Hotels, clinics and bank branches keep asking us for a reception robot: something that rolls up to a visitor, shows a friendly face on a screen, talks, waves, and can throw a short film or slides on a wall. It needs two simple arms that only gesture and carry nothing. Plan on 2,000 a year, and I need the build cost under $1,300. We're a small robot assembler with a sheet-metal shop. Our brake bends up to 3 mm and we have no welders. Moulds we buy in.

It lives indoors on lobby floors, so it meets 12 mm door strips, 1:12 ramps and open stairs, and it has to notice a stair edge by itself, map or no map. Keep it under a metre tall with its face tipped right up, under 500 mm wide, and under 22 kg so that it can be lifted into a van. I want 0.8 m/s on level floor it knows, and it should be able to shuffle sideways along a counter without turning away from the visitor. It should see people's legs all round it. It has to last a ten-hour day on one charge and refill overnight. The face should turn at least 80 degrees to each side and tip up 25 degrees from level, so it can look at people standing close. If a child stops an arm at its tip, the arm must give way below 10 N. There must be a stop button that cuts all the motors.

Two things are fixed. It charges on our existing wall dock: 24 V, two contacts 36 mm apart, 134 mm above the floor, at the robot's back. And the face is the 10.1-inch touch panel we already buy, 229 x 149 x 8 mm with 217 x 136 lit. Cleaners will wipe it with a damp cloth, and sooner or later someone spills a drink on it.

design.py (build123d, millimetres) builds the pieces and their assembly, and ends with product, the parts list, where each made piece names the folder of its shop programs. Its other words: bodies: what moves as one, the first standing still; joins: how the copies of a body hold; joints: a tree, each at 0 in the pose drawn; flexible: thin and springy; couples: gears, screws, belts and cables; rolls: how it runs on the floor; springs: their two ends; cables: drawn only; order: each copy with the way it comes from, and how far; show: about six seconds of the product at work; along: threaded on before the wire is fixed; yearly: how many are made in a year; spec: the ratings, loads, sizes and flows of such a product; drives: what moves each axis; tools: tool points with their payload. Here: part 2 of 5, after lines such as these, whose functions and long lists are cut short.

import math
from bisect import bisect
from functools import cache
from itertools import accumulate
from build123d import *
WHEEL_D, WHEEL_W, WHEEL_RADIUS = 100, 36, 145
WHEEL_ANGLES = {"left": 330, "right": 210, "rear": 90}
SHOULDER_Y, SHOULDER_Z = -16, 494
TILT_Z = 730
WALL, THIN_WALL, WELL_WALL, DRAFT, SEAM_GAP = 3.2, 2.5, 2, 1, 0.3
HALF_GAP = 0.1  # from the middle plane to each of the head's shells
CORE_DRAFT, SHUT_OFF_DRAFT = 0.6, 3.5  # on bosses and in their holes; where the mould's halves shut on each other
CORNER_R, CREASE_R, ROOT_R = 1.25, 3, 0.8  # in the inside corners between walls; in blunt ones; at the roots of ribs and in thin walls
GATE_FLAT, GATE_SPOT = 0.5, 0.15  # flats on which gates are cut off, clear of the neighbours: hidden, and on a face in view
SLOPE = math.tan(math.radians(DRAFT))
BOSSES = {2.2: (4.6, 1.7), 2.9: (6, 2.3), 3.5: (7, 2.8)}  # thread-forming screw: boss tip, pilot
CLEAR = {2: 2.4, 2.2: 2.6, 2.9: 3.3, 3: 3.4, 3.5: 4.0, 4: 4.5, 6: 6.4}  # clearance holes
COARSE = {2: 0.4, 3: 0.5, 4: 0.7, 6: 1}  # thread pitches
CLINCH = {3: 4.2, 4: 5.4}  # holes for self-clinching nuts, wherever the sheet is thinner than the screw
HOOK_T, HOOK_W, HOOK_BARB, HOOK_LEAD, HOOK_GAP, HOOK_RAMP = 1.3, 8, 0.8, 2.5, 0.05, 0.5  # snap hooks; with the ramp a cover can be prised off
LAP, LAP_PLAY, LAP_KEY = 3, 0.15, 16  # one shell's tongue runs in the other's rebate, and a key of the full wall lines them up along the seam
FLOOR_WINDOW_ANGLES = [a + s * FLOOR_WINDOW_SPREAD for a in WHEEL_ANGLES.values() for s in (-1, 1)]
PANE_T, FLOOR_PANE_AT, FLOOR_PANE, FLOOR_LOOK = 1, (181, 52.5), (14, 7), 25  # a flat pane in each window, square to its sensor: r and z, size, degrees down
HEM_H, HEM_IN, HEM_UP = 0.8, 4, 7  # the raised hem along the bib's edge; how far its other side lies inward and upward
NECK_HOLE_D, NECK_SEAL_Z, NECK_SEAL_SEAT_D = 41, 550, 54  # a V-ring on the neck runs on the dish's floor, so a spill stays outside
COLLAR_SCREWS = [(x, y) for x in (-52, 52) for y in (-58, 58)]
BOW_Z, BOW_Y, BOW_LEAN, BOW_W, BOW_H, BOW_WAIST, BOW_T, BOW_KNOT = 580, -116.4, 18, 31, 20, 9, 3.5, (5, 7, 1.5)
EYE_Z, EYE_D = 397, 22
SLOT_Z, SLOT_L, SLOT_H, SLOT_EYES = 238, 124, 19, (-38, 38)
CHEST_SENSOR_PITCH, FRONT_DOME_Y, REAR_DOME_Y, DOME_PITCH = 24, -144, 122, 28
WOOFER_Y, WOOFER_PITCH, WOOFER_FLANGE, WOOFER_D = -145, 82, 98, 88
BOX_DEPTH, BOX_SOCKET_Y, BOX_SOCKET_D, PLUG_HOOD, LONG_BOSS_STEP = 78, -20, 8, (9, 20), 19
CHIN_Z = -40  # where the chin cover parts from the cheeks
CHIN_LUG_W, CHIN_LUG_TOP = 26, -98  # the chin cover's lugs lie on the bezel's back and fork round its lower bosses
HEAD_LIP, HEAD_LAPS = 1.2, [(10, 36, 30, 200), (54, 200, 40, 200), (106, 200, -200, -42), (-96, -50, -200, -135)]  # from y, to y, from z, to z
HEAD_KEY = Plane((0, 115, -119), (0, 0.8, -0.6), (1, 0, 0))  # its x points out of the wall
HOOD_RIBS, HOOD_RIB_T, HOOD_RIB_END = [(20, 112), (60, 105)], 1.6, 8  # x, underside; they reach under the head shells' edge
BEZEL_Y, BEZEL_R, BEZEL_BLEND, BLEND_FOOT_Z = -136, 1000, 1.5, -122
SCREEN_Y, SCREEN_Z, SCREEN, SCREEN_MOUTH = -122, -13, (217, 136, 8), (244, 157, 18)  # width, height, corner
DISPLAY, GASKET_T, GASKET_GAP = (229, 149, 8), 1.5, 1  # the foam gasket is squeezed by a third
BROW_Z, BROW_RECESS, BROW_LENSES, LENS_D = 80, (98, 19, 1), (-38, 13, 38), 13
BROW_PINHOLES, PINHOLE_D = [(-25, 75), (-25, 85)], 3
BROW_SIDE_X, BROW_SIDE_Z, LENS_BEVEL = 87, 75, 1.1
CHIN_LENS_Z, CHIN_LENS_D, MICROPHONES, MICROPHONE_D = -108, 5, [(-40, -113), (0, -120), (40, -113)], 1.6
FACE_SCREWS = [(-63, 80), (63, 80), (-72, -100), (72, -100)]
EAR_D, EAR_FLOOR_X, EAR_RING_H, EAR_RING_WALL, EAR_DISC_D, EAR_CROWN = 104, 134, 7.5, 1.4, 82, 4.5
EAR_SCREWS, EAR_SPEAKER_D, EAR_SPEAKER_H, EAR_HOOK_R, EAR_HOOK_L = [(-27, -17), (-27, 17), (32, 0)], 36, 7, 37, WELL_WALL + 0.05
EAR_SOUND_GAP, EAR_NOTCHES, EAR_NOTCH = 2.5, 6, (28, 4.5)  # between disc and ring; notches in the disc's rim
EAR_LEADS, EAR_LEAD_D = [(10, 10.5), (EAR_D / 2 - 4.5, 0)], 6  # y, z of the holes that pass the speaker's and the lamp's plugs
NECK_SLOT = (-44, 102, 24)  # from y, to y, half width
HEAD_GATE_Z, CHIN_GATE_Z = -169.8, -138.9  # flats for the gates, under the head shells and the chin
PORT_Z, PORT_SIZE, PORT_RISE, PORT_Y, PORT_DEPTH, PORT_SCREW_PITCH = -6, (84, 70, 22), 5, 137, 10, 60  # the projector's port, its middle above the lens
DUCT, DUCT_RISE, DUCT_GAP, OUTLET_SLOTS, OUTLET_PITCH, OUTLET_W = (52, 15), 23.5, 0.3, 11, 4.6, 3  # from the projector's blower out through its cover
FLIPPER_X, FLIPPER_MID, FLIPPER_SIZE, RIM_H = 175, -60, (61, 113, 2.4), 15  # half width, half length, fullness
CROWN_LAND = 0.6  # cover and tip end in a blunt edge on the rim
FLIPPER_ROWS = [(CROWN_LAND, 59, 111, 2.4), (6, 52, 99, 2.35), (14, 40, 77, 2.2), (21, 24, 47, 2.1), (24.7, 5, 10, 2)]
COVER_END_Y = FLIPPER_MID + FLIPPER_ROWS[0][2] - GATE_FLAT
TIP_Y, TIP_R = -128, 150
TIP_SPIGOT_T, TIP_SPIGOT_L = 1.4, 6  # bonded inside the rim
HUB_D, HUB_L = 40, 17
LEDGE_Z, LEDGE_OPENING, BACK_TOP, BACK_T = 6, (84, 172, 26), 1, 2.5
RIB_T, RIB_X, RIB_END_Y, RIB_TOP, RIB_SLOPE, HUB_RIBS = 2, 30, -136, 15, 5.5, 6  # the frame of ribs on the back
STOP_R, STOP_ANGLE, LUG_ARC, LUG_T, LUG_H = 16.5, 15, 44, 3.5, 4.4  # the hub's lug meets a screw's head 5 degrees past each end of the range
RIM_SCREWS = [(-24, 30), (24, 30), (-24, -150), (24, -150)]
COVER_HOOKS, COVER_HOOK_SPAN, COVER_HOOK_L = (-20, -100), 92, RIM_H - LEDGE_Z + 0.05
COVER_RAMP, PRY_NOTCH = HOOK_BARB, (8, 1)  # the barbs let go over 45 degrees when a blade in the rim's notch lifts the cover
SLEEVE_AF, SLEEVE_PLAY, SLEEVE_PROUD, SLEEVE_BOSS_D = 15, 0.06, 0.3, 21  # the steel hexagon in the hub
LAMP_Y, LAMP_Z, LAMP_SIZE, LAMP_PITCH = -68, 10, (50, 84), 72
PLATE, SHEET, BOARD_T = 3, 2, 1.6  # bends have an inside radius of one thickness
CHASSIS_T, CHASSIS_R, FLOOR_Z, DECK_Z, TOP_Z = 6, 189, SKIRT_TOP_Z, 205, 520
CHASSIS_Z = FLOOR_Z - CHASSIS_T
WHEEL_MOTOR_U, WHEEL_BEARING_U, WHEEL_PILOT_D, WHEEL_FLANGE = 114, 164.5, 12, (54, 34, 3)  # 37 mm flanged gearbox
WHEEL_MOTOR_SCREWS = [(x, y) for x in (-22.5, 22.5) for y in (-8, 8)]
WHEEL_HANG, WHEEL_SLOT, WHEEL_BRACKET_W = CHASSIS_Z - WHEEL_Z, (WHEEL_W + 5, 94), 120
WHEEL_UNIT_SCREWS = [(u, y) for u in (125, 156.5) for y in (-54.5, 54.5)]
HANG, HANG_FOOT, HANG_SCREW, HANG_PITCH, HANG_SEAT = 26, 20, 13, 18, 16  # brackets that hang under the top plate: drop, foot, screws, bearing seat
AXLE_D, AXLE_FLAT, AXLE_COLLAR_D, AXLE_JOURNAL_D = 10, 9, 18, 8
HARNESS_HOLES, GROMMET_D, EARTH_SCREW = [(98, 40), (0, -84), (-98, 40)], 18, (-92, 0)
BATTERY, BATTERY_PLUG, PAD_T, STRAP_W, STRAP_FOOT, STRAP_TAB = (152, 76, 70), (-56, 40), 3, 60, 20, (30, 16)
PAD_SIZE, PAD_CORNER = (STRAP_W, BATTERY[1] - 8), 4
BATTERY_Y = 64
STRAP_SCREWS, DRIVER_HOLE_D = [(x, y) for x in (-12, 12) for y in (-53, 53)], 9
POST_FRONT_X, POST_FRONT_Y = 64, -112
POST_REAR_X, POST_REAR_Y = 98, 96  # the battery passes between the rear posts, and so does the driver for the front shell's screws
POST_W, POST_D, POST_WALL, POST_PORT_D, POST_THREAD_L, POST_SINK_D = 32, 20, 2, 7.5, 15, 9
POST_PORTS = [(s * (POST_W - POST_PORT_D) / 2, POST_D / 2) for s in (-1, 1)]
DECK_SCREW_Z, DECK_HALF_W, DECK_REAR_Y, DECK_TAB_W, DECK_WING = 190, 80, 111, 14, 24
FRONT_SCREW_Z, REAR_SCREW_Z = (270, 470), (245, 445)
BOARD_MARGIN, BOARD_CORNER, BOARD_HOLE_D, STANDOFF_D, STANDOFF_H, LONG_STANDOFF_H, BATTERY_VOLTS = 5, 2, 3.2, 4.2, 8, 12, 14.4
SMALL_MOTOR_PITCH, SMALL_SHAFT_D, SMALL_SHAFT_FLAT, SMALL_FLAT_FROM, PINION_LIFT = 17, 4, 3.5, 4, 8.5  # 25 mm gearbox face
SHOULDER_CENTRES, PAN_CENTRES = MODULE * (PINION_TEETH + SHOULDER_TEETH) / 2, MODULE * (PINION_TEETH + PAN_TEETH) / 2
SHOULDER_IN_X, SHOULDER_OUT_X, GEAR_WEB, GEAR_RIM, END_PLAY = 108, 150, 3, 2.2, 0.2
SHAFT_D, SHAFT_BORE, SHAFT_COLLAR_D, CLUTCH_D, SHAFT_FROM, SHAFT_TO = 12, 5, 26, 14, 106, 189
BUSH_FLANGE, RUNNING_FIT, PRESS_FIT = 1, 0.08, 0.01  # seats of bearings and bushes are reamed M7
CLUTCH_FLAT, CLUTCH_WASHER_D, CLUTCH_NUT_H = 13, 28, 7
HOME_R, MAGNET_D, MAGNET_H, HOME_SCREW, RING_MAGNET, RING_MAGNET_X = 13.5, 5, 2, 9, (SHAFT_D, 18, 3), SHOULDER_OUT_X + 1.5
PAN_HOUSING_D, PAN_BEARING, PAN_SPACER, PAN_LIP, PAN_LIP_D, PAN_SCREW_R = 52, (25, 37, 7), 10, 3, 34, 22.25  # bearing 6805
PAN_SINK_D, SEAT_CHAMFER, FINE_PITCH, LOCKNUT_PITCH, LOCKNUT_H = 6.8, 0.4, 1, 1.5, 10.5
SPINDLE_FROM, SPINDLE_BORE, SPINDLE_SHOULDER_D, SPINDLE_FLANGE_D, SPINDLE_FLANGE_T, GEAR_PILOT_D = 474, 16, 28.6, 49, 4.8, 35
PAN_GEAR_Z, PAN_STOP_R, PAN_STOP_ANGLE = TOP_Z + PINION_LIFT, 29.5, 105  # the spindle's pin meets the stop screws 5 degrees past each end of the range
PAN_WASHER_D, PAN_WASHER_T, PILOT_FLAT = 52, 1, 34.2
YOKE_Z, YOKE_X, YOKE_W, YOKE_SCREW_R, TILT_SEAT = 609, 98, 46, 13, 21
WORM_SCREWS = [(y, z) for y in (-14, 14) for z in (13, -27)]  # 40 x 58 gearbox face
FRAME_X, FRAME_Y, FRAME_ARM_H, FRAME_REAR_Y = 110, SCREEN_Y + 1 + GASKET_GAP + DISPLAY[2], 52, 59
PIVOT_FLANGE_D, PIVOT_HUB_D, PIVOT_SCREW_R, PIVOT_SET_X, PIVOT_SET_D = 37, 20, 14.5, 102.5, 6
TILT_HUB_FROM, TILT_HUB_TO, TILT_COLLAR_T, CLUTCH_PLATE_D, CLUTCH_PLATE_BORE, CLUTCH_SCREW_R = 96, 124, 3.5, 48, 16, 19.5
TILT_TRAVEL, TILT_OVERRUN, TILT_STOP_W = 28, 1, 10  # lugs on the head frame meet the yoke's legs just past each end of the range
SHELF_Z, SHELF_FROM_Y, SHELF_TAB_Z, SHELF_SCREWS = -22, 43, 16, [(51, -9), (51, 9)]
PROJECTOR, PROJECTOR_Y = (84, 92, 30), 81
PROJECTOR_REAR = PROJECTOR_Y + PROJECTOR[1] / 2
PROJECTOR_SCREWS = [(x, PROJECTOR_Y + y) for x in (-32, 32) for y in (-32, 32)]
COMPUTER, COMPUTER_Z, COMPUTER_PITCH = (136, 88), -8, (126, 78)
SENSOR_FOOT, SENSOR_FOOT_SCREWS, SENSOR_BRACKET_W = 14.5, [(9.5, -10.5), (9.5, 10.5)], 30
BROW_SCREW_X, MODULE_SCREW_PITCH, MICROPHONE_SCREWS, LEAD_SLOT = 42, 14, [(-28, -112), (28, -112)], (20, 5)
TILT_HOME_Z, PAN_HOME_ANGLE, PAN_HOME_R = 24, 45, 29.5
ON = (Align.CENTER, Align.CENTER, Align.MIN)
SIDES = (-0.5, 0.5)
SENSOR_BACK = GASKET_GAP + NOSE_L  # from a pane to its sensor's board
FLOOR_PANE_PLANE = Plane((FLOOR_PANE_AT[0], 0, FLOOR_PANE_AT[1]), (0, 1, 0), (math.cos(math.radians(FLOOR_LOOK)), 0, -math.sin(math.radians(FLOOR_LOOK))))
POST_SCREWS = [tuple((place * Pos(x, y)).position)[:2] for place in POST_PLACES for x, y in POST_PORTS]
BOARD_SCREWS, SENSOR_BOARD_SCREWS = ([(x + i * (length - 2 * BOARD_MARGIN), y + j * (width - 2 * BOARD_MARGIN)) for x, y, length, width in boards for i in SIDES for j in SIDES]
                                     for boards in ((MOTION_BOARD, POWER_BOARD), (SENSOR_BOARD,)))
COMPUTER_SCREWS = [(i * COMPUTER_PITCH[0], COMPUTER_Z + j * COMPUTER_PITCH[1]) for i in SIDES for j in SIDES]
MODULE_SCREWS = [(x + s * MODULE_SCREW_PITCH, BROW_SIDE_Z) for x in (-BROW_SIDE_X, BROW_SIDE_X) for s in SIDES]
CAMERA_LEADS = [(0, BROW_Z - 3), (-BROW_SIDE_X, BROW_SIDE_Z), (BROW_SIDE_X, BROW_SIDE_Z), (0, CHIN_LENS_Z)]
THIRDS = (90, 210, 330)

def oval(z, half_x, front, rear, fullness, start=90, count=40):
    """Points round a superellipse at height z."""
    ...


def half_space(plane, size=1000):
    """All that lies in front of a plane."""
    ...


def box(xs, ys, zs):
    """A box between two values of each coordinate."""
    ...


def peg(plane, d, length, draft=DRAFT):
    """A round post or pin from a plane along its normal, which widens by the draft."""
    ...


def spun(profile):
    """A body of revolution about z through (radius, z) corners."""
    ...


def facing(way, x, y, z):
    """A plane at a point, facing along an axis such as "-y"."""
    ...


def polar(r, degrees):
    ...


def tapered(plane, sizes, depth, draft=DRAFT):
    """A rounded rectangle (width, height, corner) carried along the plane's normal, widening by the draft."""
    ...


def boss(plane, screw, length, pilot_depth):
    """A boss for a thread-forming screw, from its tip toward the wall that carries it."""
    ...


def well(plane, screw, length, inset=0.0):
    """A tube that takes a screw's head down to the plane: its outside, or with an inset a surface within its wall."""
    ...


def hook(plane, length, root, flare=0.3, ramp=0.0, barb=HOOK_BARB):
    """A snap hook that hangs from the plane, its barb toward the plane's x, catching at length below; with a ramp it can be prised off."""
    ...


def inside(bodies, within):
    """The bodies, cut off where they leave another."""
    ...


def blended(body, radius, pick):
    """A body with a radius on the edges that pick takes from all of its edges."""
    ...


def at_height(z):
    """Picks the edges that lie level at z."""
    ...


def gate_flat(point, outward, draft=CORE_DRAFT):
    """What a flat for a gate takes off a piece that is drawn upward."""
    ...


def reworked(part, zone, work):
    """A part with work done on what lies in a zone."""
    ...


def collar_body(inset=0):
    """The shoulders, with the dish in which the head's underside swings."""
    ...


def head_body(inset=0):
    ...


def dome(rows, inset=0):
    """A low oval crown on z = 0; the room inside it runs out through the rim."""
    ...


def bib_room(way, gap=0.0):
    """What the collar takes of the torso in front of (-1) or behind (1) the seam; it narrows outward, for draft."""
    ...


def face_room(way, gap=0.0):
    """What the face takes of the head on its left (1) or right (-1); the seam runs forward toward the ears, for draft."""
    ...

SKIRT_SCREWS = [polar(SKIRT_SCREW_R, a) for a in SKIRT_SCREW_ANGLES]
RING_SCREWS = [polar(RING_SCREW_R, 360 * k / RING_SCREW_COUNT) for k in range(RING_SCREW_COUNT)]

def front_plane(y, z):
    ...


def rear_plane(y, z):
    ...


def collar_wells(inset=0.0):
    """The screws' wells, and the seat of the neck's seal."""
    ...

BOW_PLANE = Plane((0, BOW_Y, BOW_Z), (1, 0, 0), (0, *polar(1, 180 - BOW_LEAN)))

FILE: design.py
@cache
def collar_room():
    return bib_room(-1, SEAM_GAP) + bib_room(1, SEAM_GAP)


def under_crest(edges):
    """Picks the edge where the shoulders meet the dish's brim."""
    return edges.filter_by(GeomType.BSPLINE).filter_by(lambda edge: min((edge @ 0).Z, (edge @ 1).Z) > BOW_Z)


def make_collar():
    with BuildPart() as collar:
        add(collar_body(-HEM_H) & collar_room())
        add(Pos(Z=HEM_UP) * (bib_room(-1, HEM_IN) + bib_room(1, HEM_IN)) - collar_body(), mode=Mode.SUBTRACT)
        add(blended(collar_body(WALL), WALL / 2, under_crest), mode=Mode.SUBTRACT)
        add(inside(collar_wells(), collar_body(WALL / 2)))
        add(collar_wells(WELL_WALL), mode=Mode.SUBTRACT)
        fillet(at_height(NECK_SEAL_Z)(collar.edges()), ROOT_R)
        with BuildSketch(Plane.XY.offset(TOP_Z)):
            Circle(NECK_HOLE_D / 2)
            with Locations(COLLAR_SCREWS):
                Circle(CLEAR[3] / 2)
        extrude(amount=60, mode=Mode.SUBTRACT)
        add(peg(BOW_PLANE, 2 * BOW_W, 10), mode=Mode.SUBTRACT)  # a flat for the bow tie
    return collar.part


def make_bow_tie():
    with BuildPart() as bow:
        for z, less in ((0, 0), (BOW_T - 1, 0.3), (BOW_T, 1.2)):
            with BuildSketch(Plane.XY.offset(z)) as outline:
                w, h, waist = BOW_W / 2 - less, BOW_H / 2 + 2 - less * 1.4, BOW_WAIST / 2 - less
                Polygon((0, waist), (-w, h), (-w, -h), (0, -waist), (w, -h), (w, h), align=None)
                fillet(outline.vertices(), 3.5 - less)
        loft(ruled=True)
        add(tapered(Plane.XY.offset(BOW_T), BOW_KNOT, 0.8, -30))
        add([gate_flat((s * (BOW_W / 2 - GATE_SPOT), 0, 0), (s, 0)) for s in (-1, 1)], mode=Mode.SUBTRACT)
    return bow.part


def make_round_window():
    with BuildPart() as window:
        Cylinder(EYE_D / 2, PANE_T, align=ON)
    return window.part


def make_slot_window():
    with BuildPart() as window:
        with BuildSketch():
            SlotOverall(SLOT_L, SLOT_H)
        extrude(amount=PANE_T)
    return window.part


def speaker_box_body(inset=0.0):
    with BuildPart() as body:
        Cone(WOOFER_D / 2 + 3.5 - inset, WOOFER_D / 2 + 1 - inset, BOX_DEPTH - inset, align=ON)
        fillet(body.edges().sort_by(Axis.Z)[-1], 10 - inset)
    return body.part


def make_speaker_box():
    with BuildPart() as box:
        add(tapered(Plane.XY, (WOOFER_FLANGE, WOOFER_FLANGE, 8), THIN_WALL, -DRAFT))
        add(speaker_box_body())
        add(speaker_box_body(THIN_WALL), mode=Mode.SUBTRACT)
        with GridLocations(WOOFER_PITCH, WOOFER_PITCH, 2, 2):
            Cylinder(CLEAR[3.5] / 2, 10, mode=Mode.SUBTRACT)
        with Locations((0, BOX_SOCKET_Y, BOX_DEPTH)):
            Cylinder(BOX_SOCKET_D / 2 + 0.1, 10, mode=Mode.SUBTRACT)  # for the woofer's M8 panel socket
    return box.part


# ================================================================ head covers
def bezel_room(inset=0.0):
    """Behind the face's gently bowed front."""
    return Solid.make_cylinder(BEZEL_R - inset, 500, Plane((0, BEZEL_Y + BEZEL_R, -250), (0, 1, 0)))


def screen_funnel(inset=0.0):
    """The bevel that leads from the bezel down to the screen; with an inset, a surface within its wall."""
    with BuildPart() as funnel:
        for y, (w, h, r) in ((SCREEN_Y + 1, SCREEN), *([] if inset else [(SCREEN_Y, SCREEN)]), (BEZEL_Y - 0.1, SCREEN_MOUTH)):
            with BuildSketch(front_plane(y, SCREEN_Z)):
                RectangleRounded(w + 3 * inset, h + 3 * inset, r + 1.5 * inset)
        loft(ruled=True)
    return funnel.part


def brow_recess():
    return tapered(front_plane(BEZEL_Y + 5, BROW_Z), (*BROW_RECESS[:2], BROW_RECESS[1] / 2), 10) - bezel_room(BROW_RECESS[2])


@cache
def face_side():
    return face_room(1, SEAM_GAP) + face_room(-1, SEAM_GAP)


def chin_room(gap=0.0):
    """The jaw narrows behind the bezel, so it is a cover of its own."""
    return half_space(Plane((0, BEZEL_Y, CHIN_Z - gap), (1, 0, 0), (0, math.tan(math.radians(SHUT_OFF_DRAFT)), -1))) & bezel_room(THIN_WALL + gap / 6)


def chin_lugs():
    """Each lies on the bezel's bowed back, leans by the draft, and forks round a boss."""
    lugs, fork = [], BOSSES[2.9][0] + 0.5
    for x, z in (screw for screw in FACE_SCREWS if screw[1] < CHIN_Z):
        bow = math.asin(x / BEZEL_R)
        back = Plane((x, BEZEL_Y + BEZEL_R - (BEZEL_R - THIN_WALL) * math.cos(bow) + 0.2, z), (math.cos(bow), math.sin(bow), 0))
        lug = tapered(Plane(back.from_local_coords((0, WELL_WALL / 2 + 0.2, CHIN_LUG_TOP - z)), back.x_dir, (0, 0, -1)), (CHIN_LUG_W, WELL_WALL - 0.2, 0.3), 32, CORE_DRAFT)
        lugs.append(lug - [peg(rear_plane(BEZEL_Y, 0).shift_origin((x, BEZEL_Y, z)), fork, 20, 0), box((x - fork / 2, x + fork / 2), (BEZEL_Y, FRAME_Y), (z, 0))])
    return lugs


def make_chin_cover():
    with BuildPart() as chin:
        add(head_body() & face_side() & chin_room(SEAM_GAP))
        add([head_body(THIN_WALL), half_space(facing("-z", 0, 0, CHIN_GATE_Z))], mode=Mode.SUBTRACT)
        add(inside(chin_lugs(), head_body(THIN_WALL * 0.7)))
    return chin.part


def face_hollow(inset, corner=0.0):
    """Within the hood and behind the bezel; with a corner, its part down to the chin cover, rounded where hood and bezel meet."""
    room = head_body(inset) & bezel_room(inset)
    if corner:
        room = blended(room & half_space(Plane.XY.offset(CHIN_Z - 10)), corner, lambda edges: edges.filter_by(lambda edge: (edge @ 0.5).Y < SCREEN_Y and (edge @ 0.5).Z > CHIN_Z))
    return room - screen_funnel(inset)


def behind_funnel(edge):
    """Whether the screen's bevel meets the bezel's back at this edge."""
    on_back = lambda p: abs(math.hypot(p.X, p.Y - BEZEL_Y - BEZEL_R) - BEZEL_R + THIN_WALL) < 0.01
    near = lambda p: abs(p.X) < SCREEN_MOUTH[0] / 2 - THIN_WALL and abs(p.Z - SCREEN_Z) < SCREEN_MOUTH[1] / 2 + 2 * THIN_WALL
    return all(on_back(edge @ t) and near(edge @ t) for t in (0, 0.5, 1))


def hood_ribs():
    ribs = [tapered(Plane((s * x, HOOD_RIB_END, z + 6), (1, 0, 0), (0, -1, 0)), (HOOD_RIB_T, 12, 0.3), 90, CORE_DRAFT) for x, z in HOOD_RIBS for s in (-1, 1)]
    return [(rib & head_body(THIN_WALL * 0.7)) - ((rib - face_side()) - head_body(THIN_WALL + LAP_PLAY)) for rib in ribs]


def lens_bevels():
    """The bevel round each lens."""
    lenses = [*((x, BROW_Z, LENS_D, BROW_RECESS[2]) for x in BROW_LENSES), *((x, BROW_SIDE_Z, LENS_D, 0) for x in (-BROW_SIDE_X, BROW_SIDE_X)), (0, CHIN_LENS_Z, CHIN_LENS_D, 0)]
    return [peg(facing("-y", x, BEZEL_Y + x * x / (2 * BEZEL_R) + sunk + LENS_BEVEL, z), d, LENS_BEVEL + 0.8, 55) for x, z, d, sunk in lenses]


def blend_bezel(face):
    """The bezel's edge, but for the blunt stretch at the chin."""
    bezel = face.faces().filter_by(GeomType.CYLINDER).filter_by(lambda f: f.area > 5000).sort_by(Axis.Y)[0]
    return face.fillet(BEZEL_BLEND, [bezel.edges().sort_by(SortBy.LENGTH)[-1]])


def make_face_housing():
    with BuildPart() as face:
        add(head_body() & face_side() & bezel_room())
        add([face_hollow(THIN_WALL, CORNER_R), chin_room() - screen_funnel(THIN_WALL)], mode=Mode.SUBTRACT)
        fillet(face.edges().filter_by(behind_funnel), CORNER_R)
        add(inside([boss(facing("-y", x, FRAME_Y, z), 2.9, 30, 17) for x, z in FACE_SCREWS], bezel_room(THIN_WALL / 2)))
        add(hood_ribs())
        add([screen_funnel(), brow_recess()], mode=Mode.SUBTRACT)
        add(lens_bevels(), mode=Mode.SUBTRACT)
        with BuildSketch(front_plane(SCREEN_Y - 5, 0)):
            with Locations([(x, BROW_Z) for x in BROW_LENSES], [(-BROW_SIDE_X, BROW_SIDE_Z), (BROW_SIDE_X, BROW_SIDE_Z)]):
                Circle(LENS_D / 2 + 0.2)
            with Locations(BROW_PINHOLES):
                Circle(PINHOLE_D / 2)
            with Locations((0, CHIN_LENS_Z)):
                Circle(CHIN_LENS_D / 2 + 0.2)
            with Locations(MICROPHONES):
                Circle(MICROPHONE_D / 2)
        extrude(amount=20, mode=Mode.SUBTRACT)
    return reworked(face.part, half_space(Plane.XY.offset(BLEND_FOOT_Z)), blend_bezel)


def neck_slot():
    start, end, half = NECK_SLOT
    with BuildPart() as slot:
        with BuildSketch(Plane.XY.offset(-100)):
            with Locations((0, (start + end) / 2)):
                SlotOverall(end - start, 2 * half, rotation=90)
        extrude(amount=-250)
    return slot.part


@cache
def head_shell_room():
    """The space of the left head shell: its side of the seam, less the face, the neck's slot and the projector's port."""
    with BuildPart() as room:
        add(half_space(Plane.YZ.offset(HALF_GAP), 600))
        add([face_room(1), neck_slot()], mode=Mode.SUBTRACT)
        with BuildSketch(rear_plane(110, PORT_Z + PORT_RISE)) as port:
            x, z = PORT_SIZE[0] / 2, PORT_SIZE[1] / 2
            Polygon((0, -z - x * SLOPE), (x, -z), (x, z), (0, z + x * SLOPE), align=None)
            fillet(port.vertices().group_by(Axis.X)[-1], PORT_SIZE[2])
        extrude(amount=250, mode=Mode.SUBTRACT)
    return room.part


def ear_hollows(inset=0.0):
    """The ear's recess, the speaker's pocket and the screw wells, from their backs."""
    return [peg(facing("x", EAR_FLOOR_X - WELL_WALL + inset, 0, 0), EAR_D + 0.4 + 2 * (WELL_WALL - inset), 20),
            peg(facing("x", EAR_FLOOR_X - EAR_SPEAKER_H - WELL_WALL + inset, 0, 0), EAR_SPEAKER_D + 0.3 + 2 * (WELL_WALL - inset), 9),
            *(well(facing("x", FRAME_X, y, z), 3, EAR_FLOOR_X - FRAME_X + inset - 1, inset) for y, z in EAR_SCREWS)]


def head_key(reach, play=0.0):
    """From within the wall to x = reach."""
    return HEAD_KEY * box((-10, 90), (-LAP_KEY / 2 - play, LAP_KEY / 2 + play), (reach, -math.copysign(1, reach)))


def head_laps(reach, play=0.0):
    return [box((reach, -math.copysign(1, reach)), (y0 - play, y1 + play), (z0 - play, z1 + play)) for y0, y1, z0, z1 in HEAD_LAPS]


def head_shell(tongue):
    """A left shell, with the seam's tongue or with its rebate."""
    with BuildPart() as shell:
        if tongue:
            add(head_body() & (head_shell_room() + head_key(-LAP)))
            add(inside(head_laps(-LAP), head_body(HEAD_LIP + LAP_PLAY)))
        else:
            add(head_body() & (head_shell_room() - head_key(LAP + 2 * LAP_PLAY, LAP_PLAY)))
            add(inside(head_laps(LAP + 2 * LAP_PLAY, 0.5), head_body(HEAD_LIP)), mode=Mode.SUBTRACT)
        add(head_body(THIN_WALL), mode=Mode.SUBTRACT)
        add(Rot(Y=90) * gate_flat((-HEAD_GATE_Z, 0, NECK_SLOT[2]), (1, 0)), mode=Mode.SUBTRACT)
        recess, *pockets = ear_hollows()
        add([recess & head_body(THIN_WALL / 2), *pockets])
        add(ear_hollows(WELL_WALL), mode=Mode.SUBTRACT)
        with BuildSketch(Plane.YZ.offset(FRAME_X - 1)):
            with Locations(EAR_SCREWS):
                Circle(CLEAR[3] / 2)
            with Locations([(0, z * (EAR_HOOK_R - 1.5)) for z in (-1, 1)]):
                Rectangle(HOOK_W + 0.6, 3)  # for the ear disc's hooks
            with Locations(EAR_LEADS):
                Circle(EAR_LEAD_D / 2)
        extrude(amount=40, mode=Mode.SUBTRACT)
    return shell.part


def make_left_head_shell():
    return head_shell(tongue=True)


def make_right_head_shell():
    with BuildPart() as shell:
        add(head_shell(tongue=False))
        mirror(about=Plane.YZ, mode=Mode.REPLACE)
    return shell.part


GASKET_OUTLINE, GASKET_OPENING = (*DISPLAY[:2], 3), (SCREEN[0] + 1, SCREEN[1] + 1, SCREEN[2])


def make_display_gasket():
    with BuildPart() as gasket:
        with BuildSketch():
            RectangleRounded(*GASKET_OUTLINE)
            RectangleRounded(*GASKET_OPENING, mode=Mode.SUBTRACT)
        extrude(amount=GASKET_T)
    return gasket.part


def ear_ring_body(inset=0.0):
    outer, inner, top = EAR_D / 2 - inset, EAR_DISC_D / 2 + EAR_SOUND_GAP + inset, EAR_RING_H - inset
    return spun([(outer, 0), (outer - 0.2, top - 1.5), (inner + 0.2, top - 0.2 * inset), (inner, 0)])


def make_ear_ring():
    """A smoked channel over the ring lamp."""
    with BuildPart() as ring:
        add(ear_ring_body())
        add(blended(ear_ring_body(EAR_RING_WALL), ROOT_R, lambda edges: edges.filter_by(GeomType.CIRCLE).sort_by(Axis.Z)[-2:]), mode=Mode.SUBTRACT)
        add(gate_flat((EAR_D / 2 - GATE_FLAT, 0, 0), (1, 0), DRAFT), mode=Mode.SUBTRACT)
    return ring.part


def ear_disc_body(inset=0.0):
    edge = (EAR_DISC_D / 2 - 0.2 - inset, EAR_RING_H - inset)
    with BuildPart() as body:
        with BuildSketch(Plane.XZ):
            with BuildLine():
                Polyline((0, EAR_RING_H + EAR_CROWN - inset), (0, 0), (EAR_DISC_D / 2 - inset, 0), edge)
                TangentArc((0, EAR_RING_H + EAR_CROWN - inset), edge, tangent=(1, 0))
            make_face()
        revolve(axis=Axis.Z)
    return body.part


def ear_hook_planes():
    return [Plane((0, s * (EAR_HOOK_R - HOOK_GAP), 0), (0, s, 0), (0, 0, 1)) for s in (-1, 1)]


def make_ear_disc():
    with BuildPart() as disc:
        add(ear_disc_body())
        add(ear_disc_body(WELL_WALL), mode=Mode.SUBTRACT)
        with PolarLocations(EAR_DISC_D / 2, EAR_NOTCHES, 180 / EAR_NOTCHES):
            Box(12, *EAR_NOTCH, align=ON, mode=Mode.SUBTRACT)  # lets the sound out
        add([hook(plane, EAR_HOOK_L, EAR_RING_H - 0.3, ramp=HOOK_RAMP) for plane in ear_hook_planes()])
    return disc.part


def port_body(inset=0.0):
    width, height, corner = PORT_SIZE
    less = 0.3 + inset
    return Pos(0, PORT_RISE) * tapered(Plane.XY, (width - 2 * less, height - 2 * less, corner - less), PORT_DEPTH - inset, -DRAFT)


def port_wells(inset=0.0):
    return [well(facing("z", s * PORT_SCREW_PITCH, 0, PROJECTOR_REAR - PORT_Y), 3, PORT_Y - PROJECTOR_REAR + PORT_DEPTH - 1 + inset, inset) for s in SIDES]


def port_duct():
    """From the blower's mouth to the cover's back."""
    mouth, wall = PROJECTOR_REAR + DUCT_GAP - PORT_Y, 1.2
    plane, length = Plane((0, DUCT_RISE, mouth), (1, 0, 0)), PORT_DEPTH - 1 - mouth
    return tapered(plane, (DUCT[0] + 2 * wall, DUCT[1] + 2 * wall, 1 + wall), length, CORE_DRAFT) - tapered(plane, (*DUCT, 1), length, -CORE_DRAFT)


def make_projector_cover():
    """The blower's air goes straight out through the duct; fresh air comes in at the neck's slot and under the lens."""
    with BuildPart() as cover:
        add(port_body())
        add(port_body(WELL_WALL), mode=Mode.SUBTRACT)
        add([*port_wells(), port_duct()])
        in_duct = lambda edge: abs((edge @ 0.5).X) < DUCT[0] / 2 + 0.1 and abs((edge @ 0.5).Y - DUCT_RISE) < DUCT[1] / 2 + 0.1
        fillet(at_height(PORT_DEPTH - WELL_WALL)(cover.edges()).filter_by(in_duct, reverse=True), ROOT_R)
        add(port_wells(WELL_WALL), mode=Mode.SUBTRACT)
        with BuildSketch(Plane.XY.offset(-20)):
            Circle(11)
            with Locations([(s * PORT_SCREW_PITCH, 0) for s in SIDES]):
                Circle(CLEAR[3] / 2)
            for y, length in ((15.5, 54), (21, 46)):
                with Locations((0, -y)):
                    SlotOverall(length, OUTLET_W)
            with Locations((0, DUCT_RISE)), GridLocations(OUTLET_PITCH, 0, OUTLET_SLOTS, 1):
                SlotOverall(DUCT[1] - 1, OUTLET_W, rotation=90)
        extrude(amount=40, mode=Mode.SUBTRACT)
    return cover.part

# ================================================================ flippers
def flipper_loft(levels):
    """The flipper's outline through levels of (z, margin)."""
    half_x, half_y, fullness = FLIPPER_SIZE
    rings = [oval(z, half_x - m, half_y - m, half_y - m, fullness, count=32) for z, m in levels]
    return Pos(0, FLIPPER_MID) * Solid.make_loft([Wire([Edge.make_spline(ring, periodic=True, parameters=list(range(33)))]) for ring in rings], ruled=len(rings) == 2)


def flipper_slab(less, z0, z1, draft=DRAFT):
    """The flipper's outline, less a margin, from z0 to z1; it narrows outward by the draft."""
    return flipper_loft([(z0, less), (z1, less + (z1 - z0) * math.tan(math.radians(draft)))])


def rim_recess(less, floor, mouth):
    """From the ledge to one edge of the rim: it widens by the draft, and has a radius round its floor."""
    quarter, way = [polar(WELL_WALL / 2, angle) for angle in (5, 30, 60, 90 - DRAFT)], math.copysign(1, mouth - floor)
    arc = [(floor + way * (quarter[0][0] - down), less + quarter[-1][1] - out) for down, out in quarter]
    return [flipper_loft([arc[-1], (mouth, less - abs(mouth - arc[-1][0]) * SLOPE)]), flipper_loft(arc)]


def make_flipper_rim():
    with BuildPart() as rim:
        add(flipper_slab(0, 0, RIM_H))
        add([*rim_recess(THIN_WALL + 0.1, LEDGE_Z, -1), *rim_recess(THIN_WALL + 0.28, LEDGE_Z + WELL_WALL, RIM_H + 1)], mode=Mode.SUBTRACT)
        add(tapered(Plane.XY.offset(LEDGE_Z - 1).shift_origin((0, FLIPPER_MID, LEDGE_Z - 1)), LEDGE_OPENING, 4), mode=Mode.SUBTRACT)
        with Locations([(0, y, LEDGE_Z) for y in COVER_HOOKS]):
            Box(COVER_HOOK_SPAN, HOOK_W, 5, mode=Mode.SUBTRACT)  # notches that locate the cover's hooks
        with Locations(RIM_SCREWS):
            Cylinder(CLEAR[2.2] / 2, 20, mode=Mode.SUBTRACT)
        with Locations((0, FLIPPER_MID + FLIPPER_SIZE[1], RIM_H - PRY_NOTCH[1])):
            Box(PRY_NOTCH[0], 10, PRY_NOTCH[1], align=ON, mode=Mode.SUBTRACT)
    return rim.part


def hub_body(inset=0.0):
    return peg(facing("z", 0, 0, -HUB_L + inset), HUB_D - 0.6 - 2 * inset, HUB_L + BACK_T * bool(inset))


def flatted(d, across):
    """A round section with one flat, toward +y."""
    with BuildSketch() as section:
        Circle(d / 2)
        with Locations((0, across - d / 2)):
            Rectangle(d, d, align=(Align.CENTER, Align.MIN), mode=Mode.SUBTRACT)
    return section.sketch


def flipper_ribs():
    """A frame that carries the hub's moment out to the tip, and gets lower on the way."""
    cross = HUB_D / 2 + 1
    bay = lambda y0, y1, half, draft: tapered(Plane.XY.offset(BACK_TOP).shift_origin((0, (y0 + y1) / 2, BACK_TOP)), (2 * half, y1 - y0, half - RIB_X + 6), RIB_TOP - BACK_TOP, draft)
    with BuildPart() as ribs:
        add(bay(RIB_END_Y, cross, RIB_X, -DRAFT))
        add([bay(y0, y1, RIB_X - RIB_T, DRAFT) for y0, y1 in ((RIB_END_Y + RIB_T, -cross), (RIB_T - cross, cross - RIB_T))], mode=Mode.SUBTRACT)
        add(half_space(Plane((0, -HUB_D / 2 - 5, RIB_TOP), (1, 0, 0), (0, *polar(1, 90 + RIB_SLOPE)))), mode=Mode.SUBTRACT)
    return ribs.part


def stop_lug():
    inner, outer = STOP_R - LUG_T / 2, STOP_R + LUG_T / 2
    with BuildPart() as lug:
        with BuildSketch(Plane.XZ.rotated((0, 0, 270 - LUG_ARC / 2))):
            Polygon((inner, -HUB_L), (inner + 0.1, -HUB_L - LUG_H), (outer - 0.1, -HUB_L - LUG_H), (outer, -HUB_L), align=None)
        revolve(axis=Axis.Z, revolution_arc=LUG_ARC)
    return lug.part


def sleeve_outline():
    with BuildSketch() as outline:
        RegularPolygon(SLEEVE_AF / 2, 6, major_radius=False)
        fillet(outline.vertices(), 1.5)
    return outline.sketch


def sleeve_bore():
    return flatted(AXLE_D + SLEEVE_PLAY, AXLE_FLAT + SLEEVE_PLAY)


def make_hub_sleeve():
    """The flipper's back is moulded round it. The nut clamps it between two washers, steel on steel, and its flat takes the shaft's torque."""
    with BuildPart() as sleeve:
        extrude(Pos(Z=-HUB_L) * sleeve_outline(), HUB_L)
        extrude(Pos(Z=-HUB_L) * sleeve_bore(), HUB_L, mode=Mode.SUBTRACT)
    return sleeve.part


def make_flipper_back():
    with BuildPart() as back:
        add(flipper_slab(THIN_WALL + 0.2, BACK_TOP - BACK_T, BACK_TOP, -DRAFT))
        add(half_space(facing("y", 0, FLIPPER_MID + FLIPPER_SIZE[1] - THIN_WALL - 0.2 - GATE_FLAT, 0)), mode=Mode.SUBTRACT)
        add([hub_body(), stop_lug()])
        add(hub_body(THIN_WALL), mode=Mode.SUBTRACT)
        fillet(at_height(BACK_TOP - BACK_T)(back.edges()).filter_by(GeomType.CIRCLE), CORNER_R)
        add(flipper_ribs())
        at_rib = lambda edge: HUB_D / 2 - RIB_T < (edge @ 0.5).length and abs((edge @ 0.5).X) < RIB_X + 1 and RIB_END_Y - 1 < (edge @ 0.5).Y < HUB_D / 2 + RIB_T
        fillet(at_height(BACK_TOP)(back.edges()).filter_by(at_rib), ROOT_R)
        spoke = tapered(Plane((HUB_D / 3, 0, 1 - HUB_L), (1, 0, 0)), (12, RIB_T, 0.5), HUB_L - 1 - SLEEVE_PROUD, -DRAFT)
        add([Rot(Z=360 * k / HUB_RIBS) * spoke for k in range(HUB_RIBS)])
        add(peg(facing("-z", 0, 0, -SLEEVE_PROUD), SLEEVE_BOSS_D, HUB_L - 1, CORE_DRAFT))
        add(peg(facing("z", 0, 0, -SLEEVE_PROUD), HUB_D - 2 * WELL_WALL - 0.4, BACK_T), mode=Mode.SUBTRACT)
        fillet(back.edges().filter_by(lambda edge: edge.geom_type in (GeomType.ELLIPSE, GeomType.PARABOLA, GeomType.HYPERBOLA) and (edge @ 0.5).Z < -1), CORNER_R)
        fillet(at_height(THIN_WALL - HUB_L)(back.edges()), ROOT_R)
        add([boss(facing("-z", x, y, LEDGE_Z), 2.2, LEDGE_Z, LEDGE_Z) for x, y in RIM_SCREWS])
        add([boss(facing("-z", 0, LAMP_Y + s * LAMP_PITCH, LAMP_Z), 2.9, LAMP_Z, LAMP_Z - 0.5) for s in SIDES])
        extrude(Pos(Z=-HUB_L) * sleeve_outline(), HUB_L, mode=Mode.SUBTRACT)
    return back.part


@cache
def flipper_crown(inset=0.0):
    return Pos(0, FLIPPER_MID, RIM_H) * dome(FLIPPER_ROWS, inset)


@cache
def crown_on_rim():
    """The crown, on the land that runs round its edge down to the rim."""
    with BuildPart() as crown:
        add(flipper_crown() & half_space(Plane.XY.offset(RIM_H + CROWN_LAND)))
        extrude(crown.faces().sort_by(Axis.Z)[0], CROWN_LAND)
    return crown.part


def tip_room(gap=0.0):
    """Where the silver tip parts from the lamp cover, on an arc."""
    return Solid.make_cone(TIP_R + gap, TIP_R + gap + 1, 60, Plane((0, TIP_Y + TIP_R, 0), (0, 1, 0)))


def cover_hook_planes():
    return [Plane((s * (COVER_HOOK_SPAN / 2 - HOOK_GAP), y, RIM_H), (s, 0, 0), (0, 0, 1)) for y in COVER_HOOKS for s in (-1, 1)]


def make_flipper_cover():
    with BuildPart() as cover:
        add(crown_on_rim() & tip_room())
        add([flipper_crown(WELL_WALL), gate_flat((0, COVER_END_Y, RIM_H), (0, 1))], mode=Mode.SUBTRACT)
        add([hook(plane, COVER_HOOK_L, 10, 4, COVER_RAMP) - (half_space(Plane.XY.offset(RIM_H)) - flipper_crown(1)) for plane in cover_hook_planes()])
    return cover.part


def make_flipper_tip():
    with BuildPart() as tip:
        add(crown_on_rim())
        add(flipper_crown(WELL_WALL), mode=Mode.SUBTRACT)
        margin = THIN_WALL + 0.35  # 0.15 inside the rim
        add(flipper_slab(margin + TIP_SPIGOT_L * SLOPE, RIM_H - TIP_SPIGOT_L, RIM_H, -DRAFT) - flipper_slab(margin + TIP_SPIGOT_T - 0.2, RIM_H - TIP_SPIGOT_L - 1, RIM_H + 1))
        add(tip_room(SEAM_GAP), mode=Mode.SUBTRACT)
    return tip.part


def bent(plane, points, thickness, start, end):
    """A strip bent along a middle line drawn in the plane, from start to end along the plane's normal."""
    with BuildPart() as strip:
        with BuildSketch(plane.offset(start)):
            with BuildLine():
                FilletPolyline(*points, radius=1.5 * thickness)
            trace(line_width=thickness)
        extrude(amount=end - start, dir=plane.z_dir)
    return strip.part


def drilled(plane, holes, depth=500):
    """Round holes (diameter, places) right through, square to a plane."""
    with BuildPart() as drills:
        with BuildSketch(plane):
            for d, places in holes:
                with Locations(list(places)):
                    Circle(d / 2)
        extrude(amount=depth, both=True)
    return drills.part


def turned_about_z(angles, points):
    return [tuple((Rot(Z=a) * Pos(*p)).position)[:2] for a in angles for p in points]


def hanger(foot, outline, corner):
    """An angle whose leg (x = 0 to PLATE, cut to an outline in y, z) hangs from a foot that reaches to x = foot."""
    left, right = min(y for y, _ in outline), max(y for y, _ in outline)
    with BuildPart() as angle:
        add(bent(Plane.XZ, [(PLATE / 2, -40), (PLATE / 2, HANG - PLATE / 2), (foot, HANG - PLATE / 2)], PLATE, -right, -left))
        with BuildSketch(Plane.YZ) as leg:
            Polygon(*outline, (right, 40), (left, 40), align=None)
            fillet(leg.vertices().group_by(Axis.Y)[0], corner)
        extrude(amount=50, both=True, mode=Mode.INTERSECT)
    return angle.part


BEARING_FOOT_SCREWS = [(HANG_SCREW, s * HANG_PITCH) for s in SIDES]
SHOULDER_FOOT_SCREWS = [(-HANG_SCREW, -7), (-HANG_SCREW, 7)]
SHOULDER_UNIT_SCREWS = [(SHOULDER_IN_X + x, y + shift) for (x, y), shift in zip(SHOULDER_FOOT_SCREWS, (0, SHOULDER_CENTRES))] + \
                       [(SHOULDER_OUT_X - x, y) for x, y in BEARING_FOOT_SCREWS]
SHOULDER_MOTOR_SCREWS = [(SHOULDER_CENTRES, s * SMALL_MOTOR_PITCH) for s in SIDES]
PAN_MOTOR_SCREWS = [(s * SMALL_MOTOR_PITCH, PAN_CENTRES) for s in SIDES]
PAN_HOUSING_SCREWS = [polar(PAN_SCREW_R, a) for a in (30, 150, 210, 330)]
PAN_STOPS = [polar(PAN_STOP_R, 270 + s * PAN_STOP_ANGLE) for s in (-1, 1)]
YOKE_SCREWS = [polar(YOKE_SCREW_R, a) for a in THIRDS]
PIVOT_SCREWS = [polar(PIVOT_SCREW_R, a) for a in (30, 150, 270)]
CLUTCH_SCREWS = [polar(CLUTCH_SCREW_R, a) for a in (0, 120, 240)]
WHEEL_SPAN = WHEEL_BEARING_U - WHEEL_MOTOR_U


def make_motor_bracket(ream_stock=0.0):
    """A U round the wheel: the gearbox's pilot and the outer bearing's seat are reamed in line. The axle goes up into the seat through a slot."""
    half, top, slot = WHEEL_BRACKET_W / 2, WHEEL_HANG - PLATE / 2, WHEEL_SLOT[1] / 2
    bend = WHEEL_HANG - 2 * PLATE
    with BuildPart() as bracket:
        add(bent(Plane.XZ, [(PLATE / 2, -30), (PLATE / 2, top), (WHEEL_SPAN + PLATE / 2, top), (WHEEL_SPAN + PLATE / 2, -30)], PLATE, -half, half))
        add(box((WHEEL_RADIUS - WHEEL_SLOT[0] / 2 - WHEEL_MOTOR_U, 80), (-slot, slot), (bend, 40)), mode=Mode.SUBTRACT)
        for x, foot, drop in ((-5, WHEEL_FLANGE[0] / 2 + 2, 15), (WHEEL_SPAN - 5, 16, 12)):
            with BuildSketch(Plane.YZ.offset(x)) as scrap:
                Polygon((-half, 6), (-foot, -drop), (foot, -drop), (half, 6), (half + 5, 6), (half + 5, -40), (-half - 5, -40), (-half - 5, 6), align=None)
                fillet([v for v in scrap.vertices() if abs(v.Y + drop) < 0.1], 8)
            extrude(amount=10 + PLATE, dir=(1, 0, 0), mode=Mode.SUBTRACT)
        add(drilled(Plane.YZ, [(WHEEL_PILOT_D - ream_stock, [(0, 0)]), (3, WHEEL_MOTOR_SCREWS)], 10), mode=Mode.SUBTRACT)
        add(drilled(Plane.YZ.offset(WHEEL_SPAN), [(HANG_SEAT - PRESS_FIT - ream_stock, [(0, 0)])], 10), mode=Mode.SUBTRACT)
        add(box((WHEEL_SPAN - 5, 80), [s * (AXLE_JOURNAL_D + 0.4) for s in SIDES], (-40, 0)), mode=Mode.SUBTRACT)
        add(drilled(Plane.XY, [(CLEAR[4], [(u - WHEEL_MOTOR_U, y) for u, y in WHEEL_UNIT_SCREWS])]), mode=Mode.SUBTRACT)
    return bracket.part


SENSOR_LEG = FLOOR_PANE_PLANE.offset(-PANE_T - SENSOR_BACK - BOARD_T - SHEET / 2)  # the middle of the sheet behind a floor sensor
FLOOR_SENSOR_DROP = (CHASSIS_Z - SHEET / 2 - SENSOR_LEG.origin.Z) / SENSOR_LEG.y_dir.Z
FLOOR_SENSOR_U = SENSOR_LEG.from_local_coords((0, FLOOR_SENSOR_DROP, 0)).X
SENSOR_SEAT = Plane(SENSOR_LEG.offset(SHEET / 2).origin - Vector(FLOOR_SENSOR_U, 0, CHASSIS_Z), SENSOR_LEG.x_dir, SENSOR_LEG.z_dir)


def make_sensor_bracket():
    """It hangs under z = 0, and aims a floor sensor outward through its window."""
    end = polar(FLOOR_SENSOR_DROP + 4, 270 - FLOOR_LOOK)
    with BuildPart() as bracket:
        add(bent(Plane.XZ, [(SENSOR_FOOT, -SHEET / 2), (0, -SHEET / 2), (end[0], end[1] - SHEET / 2)], SHEET, -SENSOR_BRACKET_W / 2, SENSOR_BRACKET_W / 2))
        add(drilled(Plane.XY, [(CLEAR[3], SENSOR_FOOT_SCREWS)], 5), mode=Mode.SUBTRACT)
        add(drilled(SENSOR_SEAT, [(2, [(s * CHEST_SENSOR_PITCH, 0) for s in SIDES])], 5), mode=Mode.SUBTRACT)
    return bracket.part


def make_bearing_bracket():
    """Carries the outer bush, the stop screw and the angle sensor of either flipper."""
    half, stops = STOP_R + 6.5, [polar(STOP_R, a) for a in (STOP_ANGLE, 180 - STOP_ANGLE)]
    with BuildPart() as bracket:
        add(hanger(HANG_FOOT, [(-half, -1), (-11, -12), (11, -12), (half, -1)], 8))
        add(drilled(Plane.YZ, [(HANG_SEAT - PRESS_FIT, [(0, 0)]), (CLEAR[3], [(HOME_SCREW, HOME_R)]), (CLEAR[6], stops)]), mode=Mode.SUBTRACT)
        add(drilled(Plane.XY, [(3, BEARING_FOOT_SCREWS)]), mode=Mode.SUBTRACT)
    return bracket.part


def make_shoulder_bracket():
    rear = SHOULDER_CENTRES + 14
    with BuildPart() as bracket:
        add(hanger(-HANG_FOOT, [(-14, -15), (rear, -15)], 8))
        add(drilled(Plane.YZ, [(HANG_SEAT - PRESS_FIT, [(0, 0)]), (7.3, [(SHOULDER_CENTRES, 0)]), (CLEAR[3], SHOULDER_MOTOR_SCREWS)]), mode=Mode.SUBTRACT)
        add(drilled(Plane.XY, [(3, [(x - SHOULDER_IN_X, y) for x, y in SHOULDER_UNIT_SCREWS[:2]])]), mode=Mode.SUBTRACT)
    return bracket.part


def make_chassis():
    with BuildPart() as chassis:
        with BuildSketch():
            Circle(CHASSIS_R)
            with Locations([Rot(Z=a) * Pos(WHEEL_RADIUS, 0) for a in WHEEL_ANGLES.values()]):
                RectangleRounded(*WHEEL_SLOT, 4, mode=Mode.SUBTRACT)
        extrude(amount=CHASSIS_T)
        sensor_screws = turned_about_z(FLOOR_WINDOW_ANGLES, [(FLOOR_SENSOR_U + x, y) for x, y in SENSOR_FOOT_SCREWS])
        add(drilled(Plane.XY, [(4, turned_about_z(WHEEL_ANGLES.values(), WHEEL_UNIT_SCREWS) + SKIRT_SCREWS),
                               (3, [*((x, BATTERY_Y + y) for x, y in STRAP_SCREWS), *RING_SCREWS, *sensor_screws, EARTH_SCREW]),
                               (GROMMET_D, HARNESS_HOLES), (STANDOFF_D, SENSOR_BOARD_SCREWS)]), mode=Mode.SUBTRACT)
        with Locations([facing("-z", x, y, 0) for x, y in POST_SCREWS]):
            CounterSinkHole(CLEAR[4] / 2, POST_SINK_D / 2, counter_sink_angle=90)
    return chassis.part


STRAP_H = BATTERY[2] + PAD_T * 0.7  # the pad is squeezed by three tenths


def make_battery_strap():
    """A hat section over the pack, with a tab down each of its ends."""
    end, side, top, low = BATTERY[0] / 2 + 0.5 + SHEET / 2, BATTERY[1] / 2 + 0.5 + SHEET / 2, STRAP_H + SHEET / 2, SHEET / 2
    with BuildPart() as strap:
        add(bent(Plane.YZ, [(-side - STRAP_FOOT, low), (-side, low), (-side, top), (side, top), (side, low), (side + STRAP_FOOT, low)], SHEET, -STRAP_W / 2, STRAP_W / 2))
        add(bent(Plane.XZ, [(-end, top - STRAP_TAB[1]), (-end, top), (end, top), (end, top - STRAP_TAB[1])], SHEET, -STRAP_TAB[0] / 2, STRAP_TAB[0] / 2))
        add(drilled(Plane.XY, [(CLEAR[3], STRAP_SCREWS)]), mode=Mode.SUBTRACT)
    return strap.part


def make_battery_pad():
    with BuildPart() as pad:
        with BuildSketch():
            RectangleRounded(*PAD_SIZE, PAD_CORNER)
        extrude(amount=PAD_T)
    return pad.part


POST_L = TOP_Z - FLOOR_Z


def post_section():
    """An extruded channel with a screw port in each flange."""
    with BuildSketch() as section:
        RectangleRounded(POST_W, POST_D, 0.5, align=(Align.CENTER, Align.MIN))
        with Locations((0, POST_WALL)):
            RectangleRounded(POST_W - 2 * POST_WALL, POST_W, 1, align=(Align.CENTER, Align.MIN), mode=Mode.SUBTRACT)
        with Locations(POST_PORTS):
            RectangleRounded(POST_PORT_D, POST_PORT_D, 2)
            Circle((4 - COARSE[4]) / 2, mode=Mode.SUBTRACT)
    return section.sketch


POST_HOLES = [*((CLEAR[4], z - FLOOR_Z) for z in (DECK_SCREW_Z, *FRONT_SCREW_Z)), *((CLINCH[4], z - FLOOR_Z) for z in REAR_SCREW_Z)]


def make_post():
    """Screwed down on its whole section at both ends; it takes the front shell's screws through, or the rear shell's in clinch nuts."""
    with BuildPart() as post:
        extrude(post_section(), POST_L, (0, 0, 1))
        add([peg(facing(way, x, y, z), 4, POST_THREAD_L, 0) for x, y in POST_PORTS for way, z in (("z", 0), ("-z", POST_L))], mode=Mode.SUBTRACT)
        add(drilled(Plane.XZ, [(d, [(0, z)]) for d, z in POST_HOLES]), mode=Mode.SUBTRACT)
    return post.part


def make_deck():
    """A tab reaches into each post; the driver for the battery strap's front screws passes between the boards."""
    front, rear, mid, drop = POST_FRONT_Y + POST_WALL + SHEET / 2, POST_REAR_Y - POST_WALL - SHEET / 2, SHEET / 2, DECK_SCREW_Z - DECK_Z - 7
    start, wing = POST_FRONT_Y + POST_D + 1, POST_REAR_Y - POST_D - 2
    with BuildPart() as deck:
        with BuildSketch():
            with Locations((0, (start + DECK_REAR_Y) / 2)):
                RectangleRounded(2 * DECK_HALF_W, DECK_REAR_Y - start, 6)
            with Locations((0, wing - DECK_WING / 2)):
                RectangleRounded(2 * POST_REAR_X + DECK_TAB_W + 8, DECK_WING, 3)
        extrude(amount=SHEET)
        for x, web, root in ((POST_FRONT_X, front, start + 5), (POST_REAR_X, rear, wing - 5)):
            add([bent(Plane.YZ, [(web, drop), (web, mid), (root, mid)], SHEET, s * x - DECK_TAB_W / 2, s * x + DECK_TAB_W / 2) for s in (-1, 1)])
        add(drilled(Plane.XY, [(STANDOFF_D, BOARD_SCREWS), (DRIVER_HOLE_D, [(x, BATTERY_Y + y) for x, y in STRAP_SCREWS if y < 0])]), mode=Mode.SUBTRACT)
        add(drilled(Plane.XZ, [(CLINCH[4], [(s * x, DECK_SCREW_Z - DECK_Z) for x in (POST_FRONT_X, POST_REAR_X) for s in (-1, 1)])]), mode=Mode.SUBTRACT)
    return deck.part


SHOULDER_PLACES = {"left": Pos(0, SHOULDER_Y, SHOULDER_Z), "right": Pos(0, SHOULDER_Y, SHOULDER_Z) * Rot(Z=180)}
PAN_HOME = Rot(Z=PAN_HOME_ANGLE) * Pos(PAN_HOME_R, 0, TOP_Z + PLATE)


def make_top_plate():
    half = [(POST_FRONT_X + 20, POST_FRONT_Y), (SHOULDER_OUT_X - 30, SHOULDER_Y - 48), (SHOULDER_OUT_X, SHOULDER_Y - 24), (SHOULDER_OUT_X, SHOULDER_Y + 24),
            (SHOULDER_OUT_X - 30, SHOULDER_Y + 48), (POST_REAR_X + 19, POST_REAR_Y)]
    shoulder_screws = [tuple((place * Pos(x, y)).position)[:2] for place in SHOULDER_PLACES.values() for x, y in SHOULDER_UNIT_SCREWS]
    with BuildPart() as plate:
        with BuildSketch() as outline:
            Polygon(*half, *((-x, y) for x, y in reversed(half)), align=None)
            fillet(outline.vertices(), 6)
            with Locations((0, -80), (0, 74)):
                SlotOverall(70, 26, mode=Mode.SUBTRACT)  # for cables and air
        extrude(amount=PLATE)
        add(drilled(Plane.XY, [(PAN_LIP_D, [(0, 0)]), (7.3, [(0, PAN_CENTRES)]), (CLEAR[4], POST_SCREWS), (4, PAN_STOPS), (CLINCH[3], COLLAR_SCREWS),
                               (CLEAR[3], PAN_MOTOR_SCREWS + shoulder_screws + [polar(PAN_HOME_R + HOME_SCREW, PAN_HOME_ANGLE)])]), mode=Mode.SUBTRACT)
        with Locations([(x, y, PLATE) for x, y in PAN_HOUSING_SCREWS]):
            CounterSinkHole(CLEAR[3] / 2, PAN_SINK_D / 2, counter_sink_angle=90)
    return plate.part


def make_yoke():
    """About the tilt axis. Both legs have the same holes; the worm motor is on the left one, the bearing and the home sensor on the right."""
    side, low = YOKE_X - PLATE / 2, YOKE_Z - TILT_Z + PLATE / 2
    with BuildPart() as yoke:
        add(bent(Plane.XZ, [(-side, TILT_HOME_Z + 7), (-side, low), (side, low), (side, TILT_HOME_Z + 7)], PLATE, -YOKE_W / 2, YOKE_W / 2))
        fillet(yoke.edges().filter_by(Axis.X).group_by(Axis.Z)[-1], 8)
        add(drilled(Plane.YZ, [(TILT_SEAT - PRESS_FIT, [(0, 0)]), (CLEAR[4], WORM_SCREWS), (CLEAR[3], [(-HOME_SCREW, TILT_HOME_Z)])]), mode=Mode.SUBTRACT)
        add(drilled(Plane.XY, [(SPINDLE_BORE, [(0, 0)]), (CLEAR[4], YOKE_SCREWS)]), mode=Mode.SUBTRACT)
    return yoke.part


def tilt_stop_y(edge, look_up):
    """Where a lug under the frame's arm must end, to meet an edge of the yoke's leg at that tilt."""
    angle = math.radians(look_up)
    return round((edge + (FRAME_ARM_H / 2 + 2 * SHEET) * math.sin(angle)) / math.cos(angle), 1)


def make_head_frame():
    """Its web backs the display and carries cameras and computer; its arms hang on the clutch (left) and the pivot (right), and carry the stop lugs."""
    side, web, arm = FRAME_X - SHEET / 2, FRAME_Y + SHEET / 2, FRAME_ARM_H / 2
    half = [(48, -120), (82, -106), (100, -80), (100, 80), (70, 90)]
    with BuildPart() as frame:
        add(bent(Plane.XY, [(-side, FRAME_REAR_Y), (-side, web), (side, web), (side, FRAME_REAR_Y)], SHEET, -arm, arm))
        fillet(frame.edges().filter_by(Axis.X).group_by(Axis.Y)[-1], 4)
        low = -arm - 1.5 * SHEET
        for y in (tilt_stop_y(-YOKE_W / 2, -TILT_OVERRUN) - TILT_STOP_W, tilt_stop_y(YOKE_W / 2, TILT_TRAVEL + TILT_OVERRUN)):
            add([bent(Plane.XZ, [(s * side, 5 - arm), (s * side, low), (s * (YOKE_X - PLATE + 0.5), low)], SHEET, -y - TILT_STOP_W, -y) for s in (-1, 1)])
        with BuildSketch(front_plane(FRAME_Y + SHEET, 0)) as outline:
            Polygon(*half, *((-x, z) for x, z in reversed(half)), align=None)
            fillet(outline.vertices(), 5)
        extrude(amount=SHEET)
        with BuildSketch(front_plane(FRAME_Y + SHEET, 0)):
            with Locations((0, COMPUTER_Z)):
                RectangleRounded(110, 66, 6)
            with Locations((0, 52), (0, -74)):
                RectangleRounded(150, 24, 6)
            with Locations([(x, z + math.copysign(LEAD_SLOT[0] / 2, z)) for x, z in CAMERA_LEADS]):
                SlotCenterToCenter(*LEAD_SLOT, rotation=90)  # open at the web's edge: a module's lead is laid in from there, with its plug on
        extrude(amount=SHEET, mode=Mode.SUBTRACT)
        add(drilled(front_plane(FRAME_Y, 0), [(CLEAR[2.9] + 0.1, FACE_SCREWS + [(x, BROW_Z) for x in (-BROW_SCREW_X, BROW_SCREW_X)] + MICROPHONE_SCREWS),
                                              (CLEAR[3], MODULE_SCREWS), (STANDOFF_D, COMPUTER_SCREWS)], 5), mode=Mode.SUBTRACT)
        for x, hub, screws in ((side, CLUTCH_WASHER_D + 0.6, CLUTCH_SCREWS), (-side, PIVOT_HUB_D + 0.2, PIVOT_SCREWS)):
            add(drilled(Plane.YZ.offset(x), [(hub, [(0, 0)]), (CLINCH[3], screws + EAR_SCREWS), (CLEAR[3], SHELF_SCREWS)], 5), mode=Mode.SUBTRACT)
    return frame.part


def make_projector_shelf():
    side, mid = FRAME_X - 1.5 * SHEET, SHELF_Z + SHEET / 2
    with BuildPart() as shelf:
        add(bent(Plane.XZ, [(-side, SHELF_TAB_Z), (-side, mid), (side, mid), (side, SHELF_TAB_Z)], SHEET, -FRAME_REAR_Y, -SHELF_FROM_Y))
        with BuildSketch(Plane.XY.offset(SHELF_Z)):
            with Locations((0, PROJECTOR_Y)):
                RectangleRounded(PROJECTOR[0] - 4, 2 * (PROJECTOR_Y - SHELF_FROM_Y), 5)
        extrude(amount=SHEET)
        add(drilled(Plane.XY, [(CLEAR[3], PROJECTOR_SCREWS), (36, [(0, PROJECTOR_Y + 8)])]), mode=Mode.SUBTRACT)
        add(drilled(Plane.YZ, [(CLINCH[3], SHELF_SCREWS)]), mode=Mode.SUBTRACT)
    return shelf.part


def make_clutch_washer():
    """It turns with the shaft's flat, so that slipping never turns the nut."""
    with BuildPart() as washer:
        Cylinder(CLUTCH_WASHER_D / 2, SHEET, align=ON)
        extrude(flatted(CLUTCH_D + 0.2, CLUTCH_FLAT + 0.2), SHEET, mode=Mode.SUBTRACT)
    return washer.part


def make_pan_washer():
    """It turns with the spindle's flat, and presses the pan gear on the spindle's flange."""
    with BuildPart() as washer:
        Cylinder(PAN_WASHER_D / 2, PAN_WASHER_T, align=ON)
        extrude(flatted(GEAR_PILOT_D + 0.2, PILOT_FLAT + 0.2), PAN_WASHER_T, mode=Mode.SUBTRACT)
    return washer.part


def make_clutch_plate():
    """Screwed to the head frame, and squeezed between the tilt hub's collar and the clutch washer."""
    with BuildPart() as plate:
        Cylinder(CLUTCH_PLATE_D / 2, SHEET, align=ON)
        add(drilled(Plane.XY, [(CLUTCH_PLATE_BORE, [(0, 0)]), (CLEAR[3], CLUTCH_SCREWS)]), mode=Mode.SUBTRACT)
    return plate.part


def stepped(steps, start, bore=0, edge=0.3):
    """The outline of a shaft from z = start through (diameter, up to z) steps, its outer corners chamfered."""
    profile, before = [(bore / 2, start)], 0
    for (d, end), after in zip(steps, [*(d for d, _ in steps[1:]), 0]):
        profile += [(d / 2 - edge, start), (d / 2, start + edge)] if d > before else [(d / 2, start)]
        profile += [(d / 2, end - edge), (d / 2 - edge, end)] if d > after else [(d / 2, end)]
        start, before = end, d
    return profile + [(bore / 2, start)]


def tap_drill_depth(d, depth):
    return depth + 4 * COARSE[d]
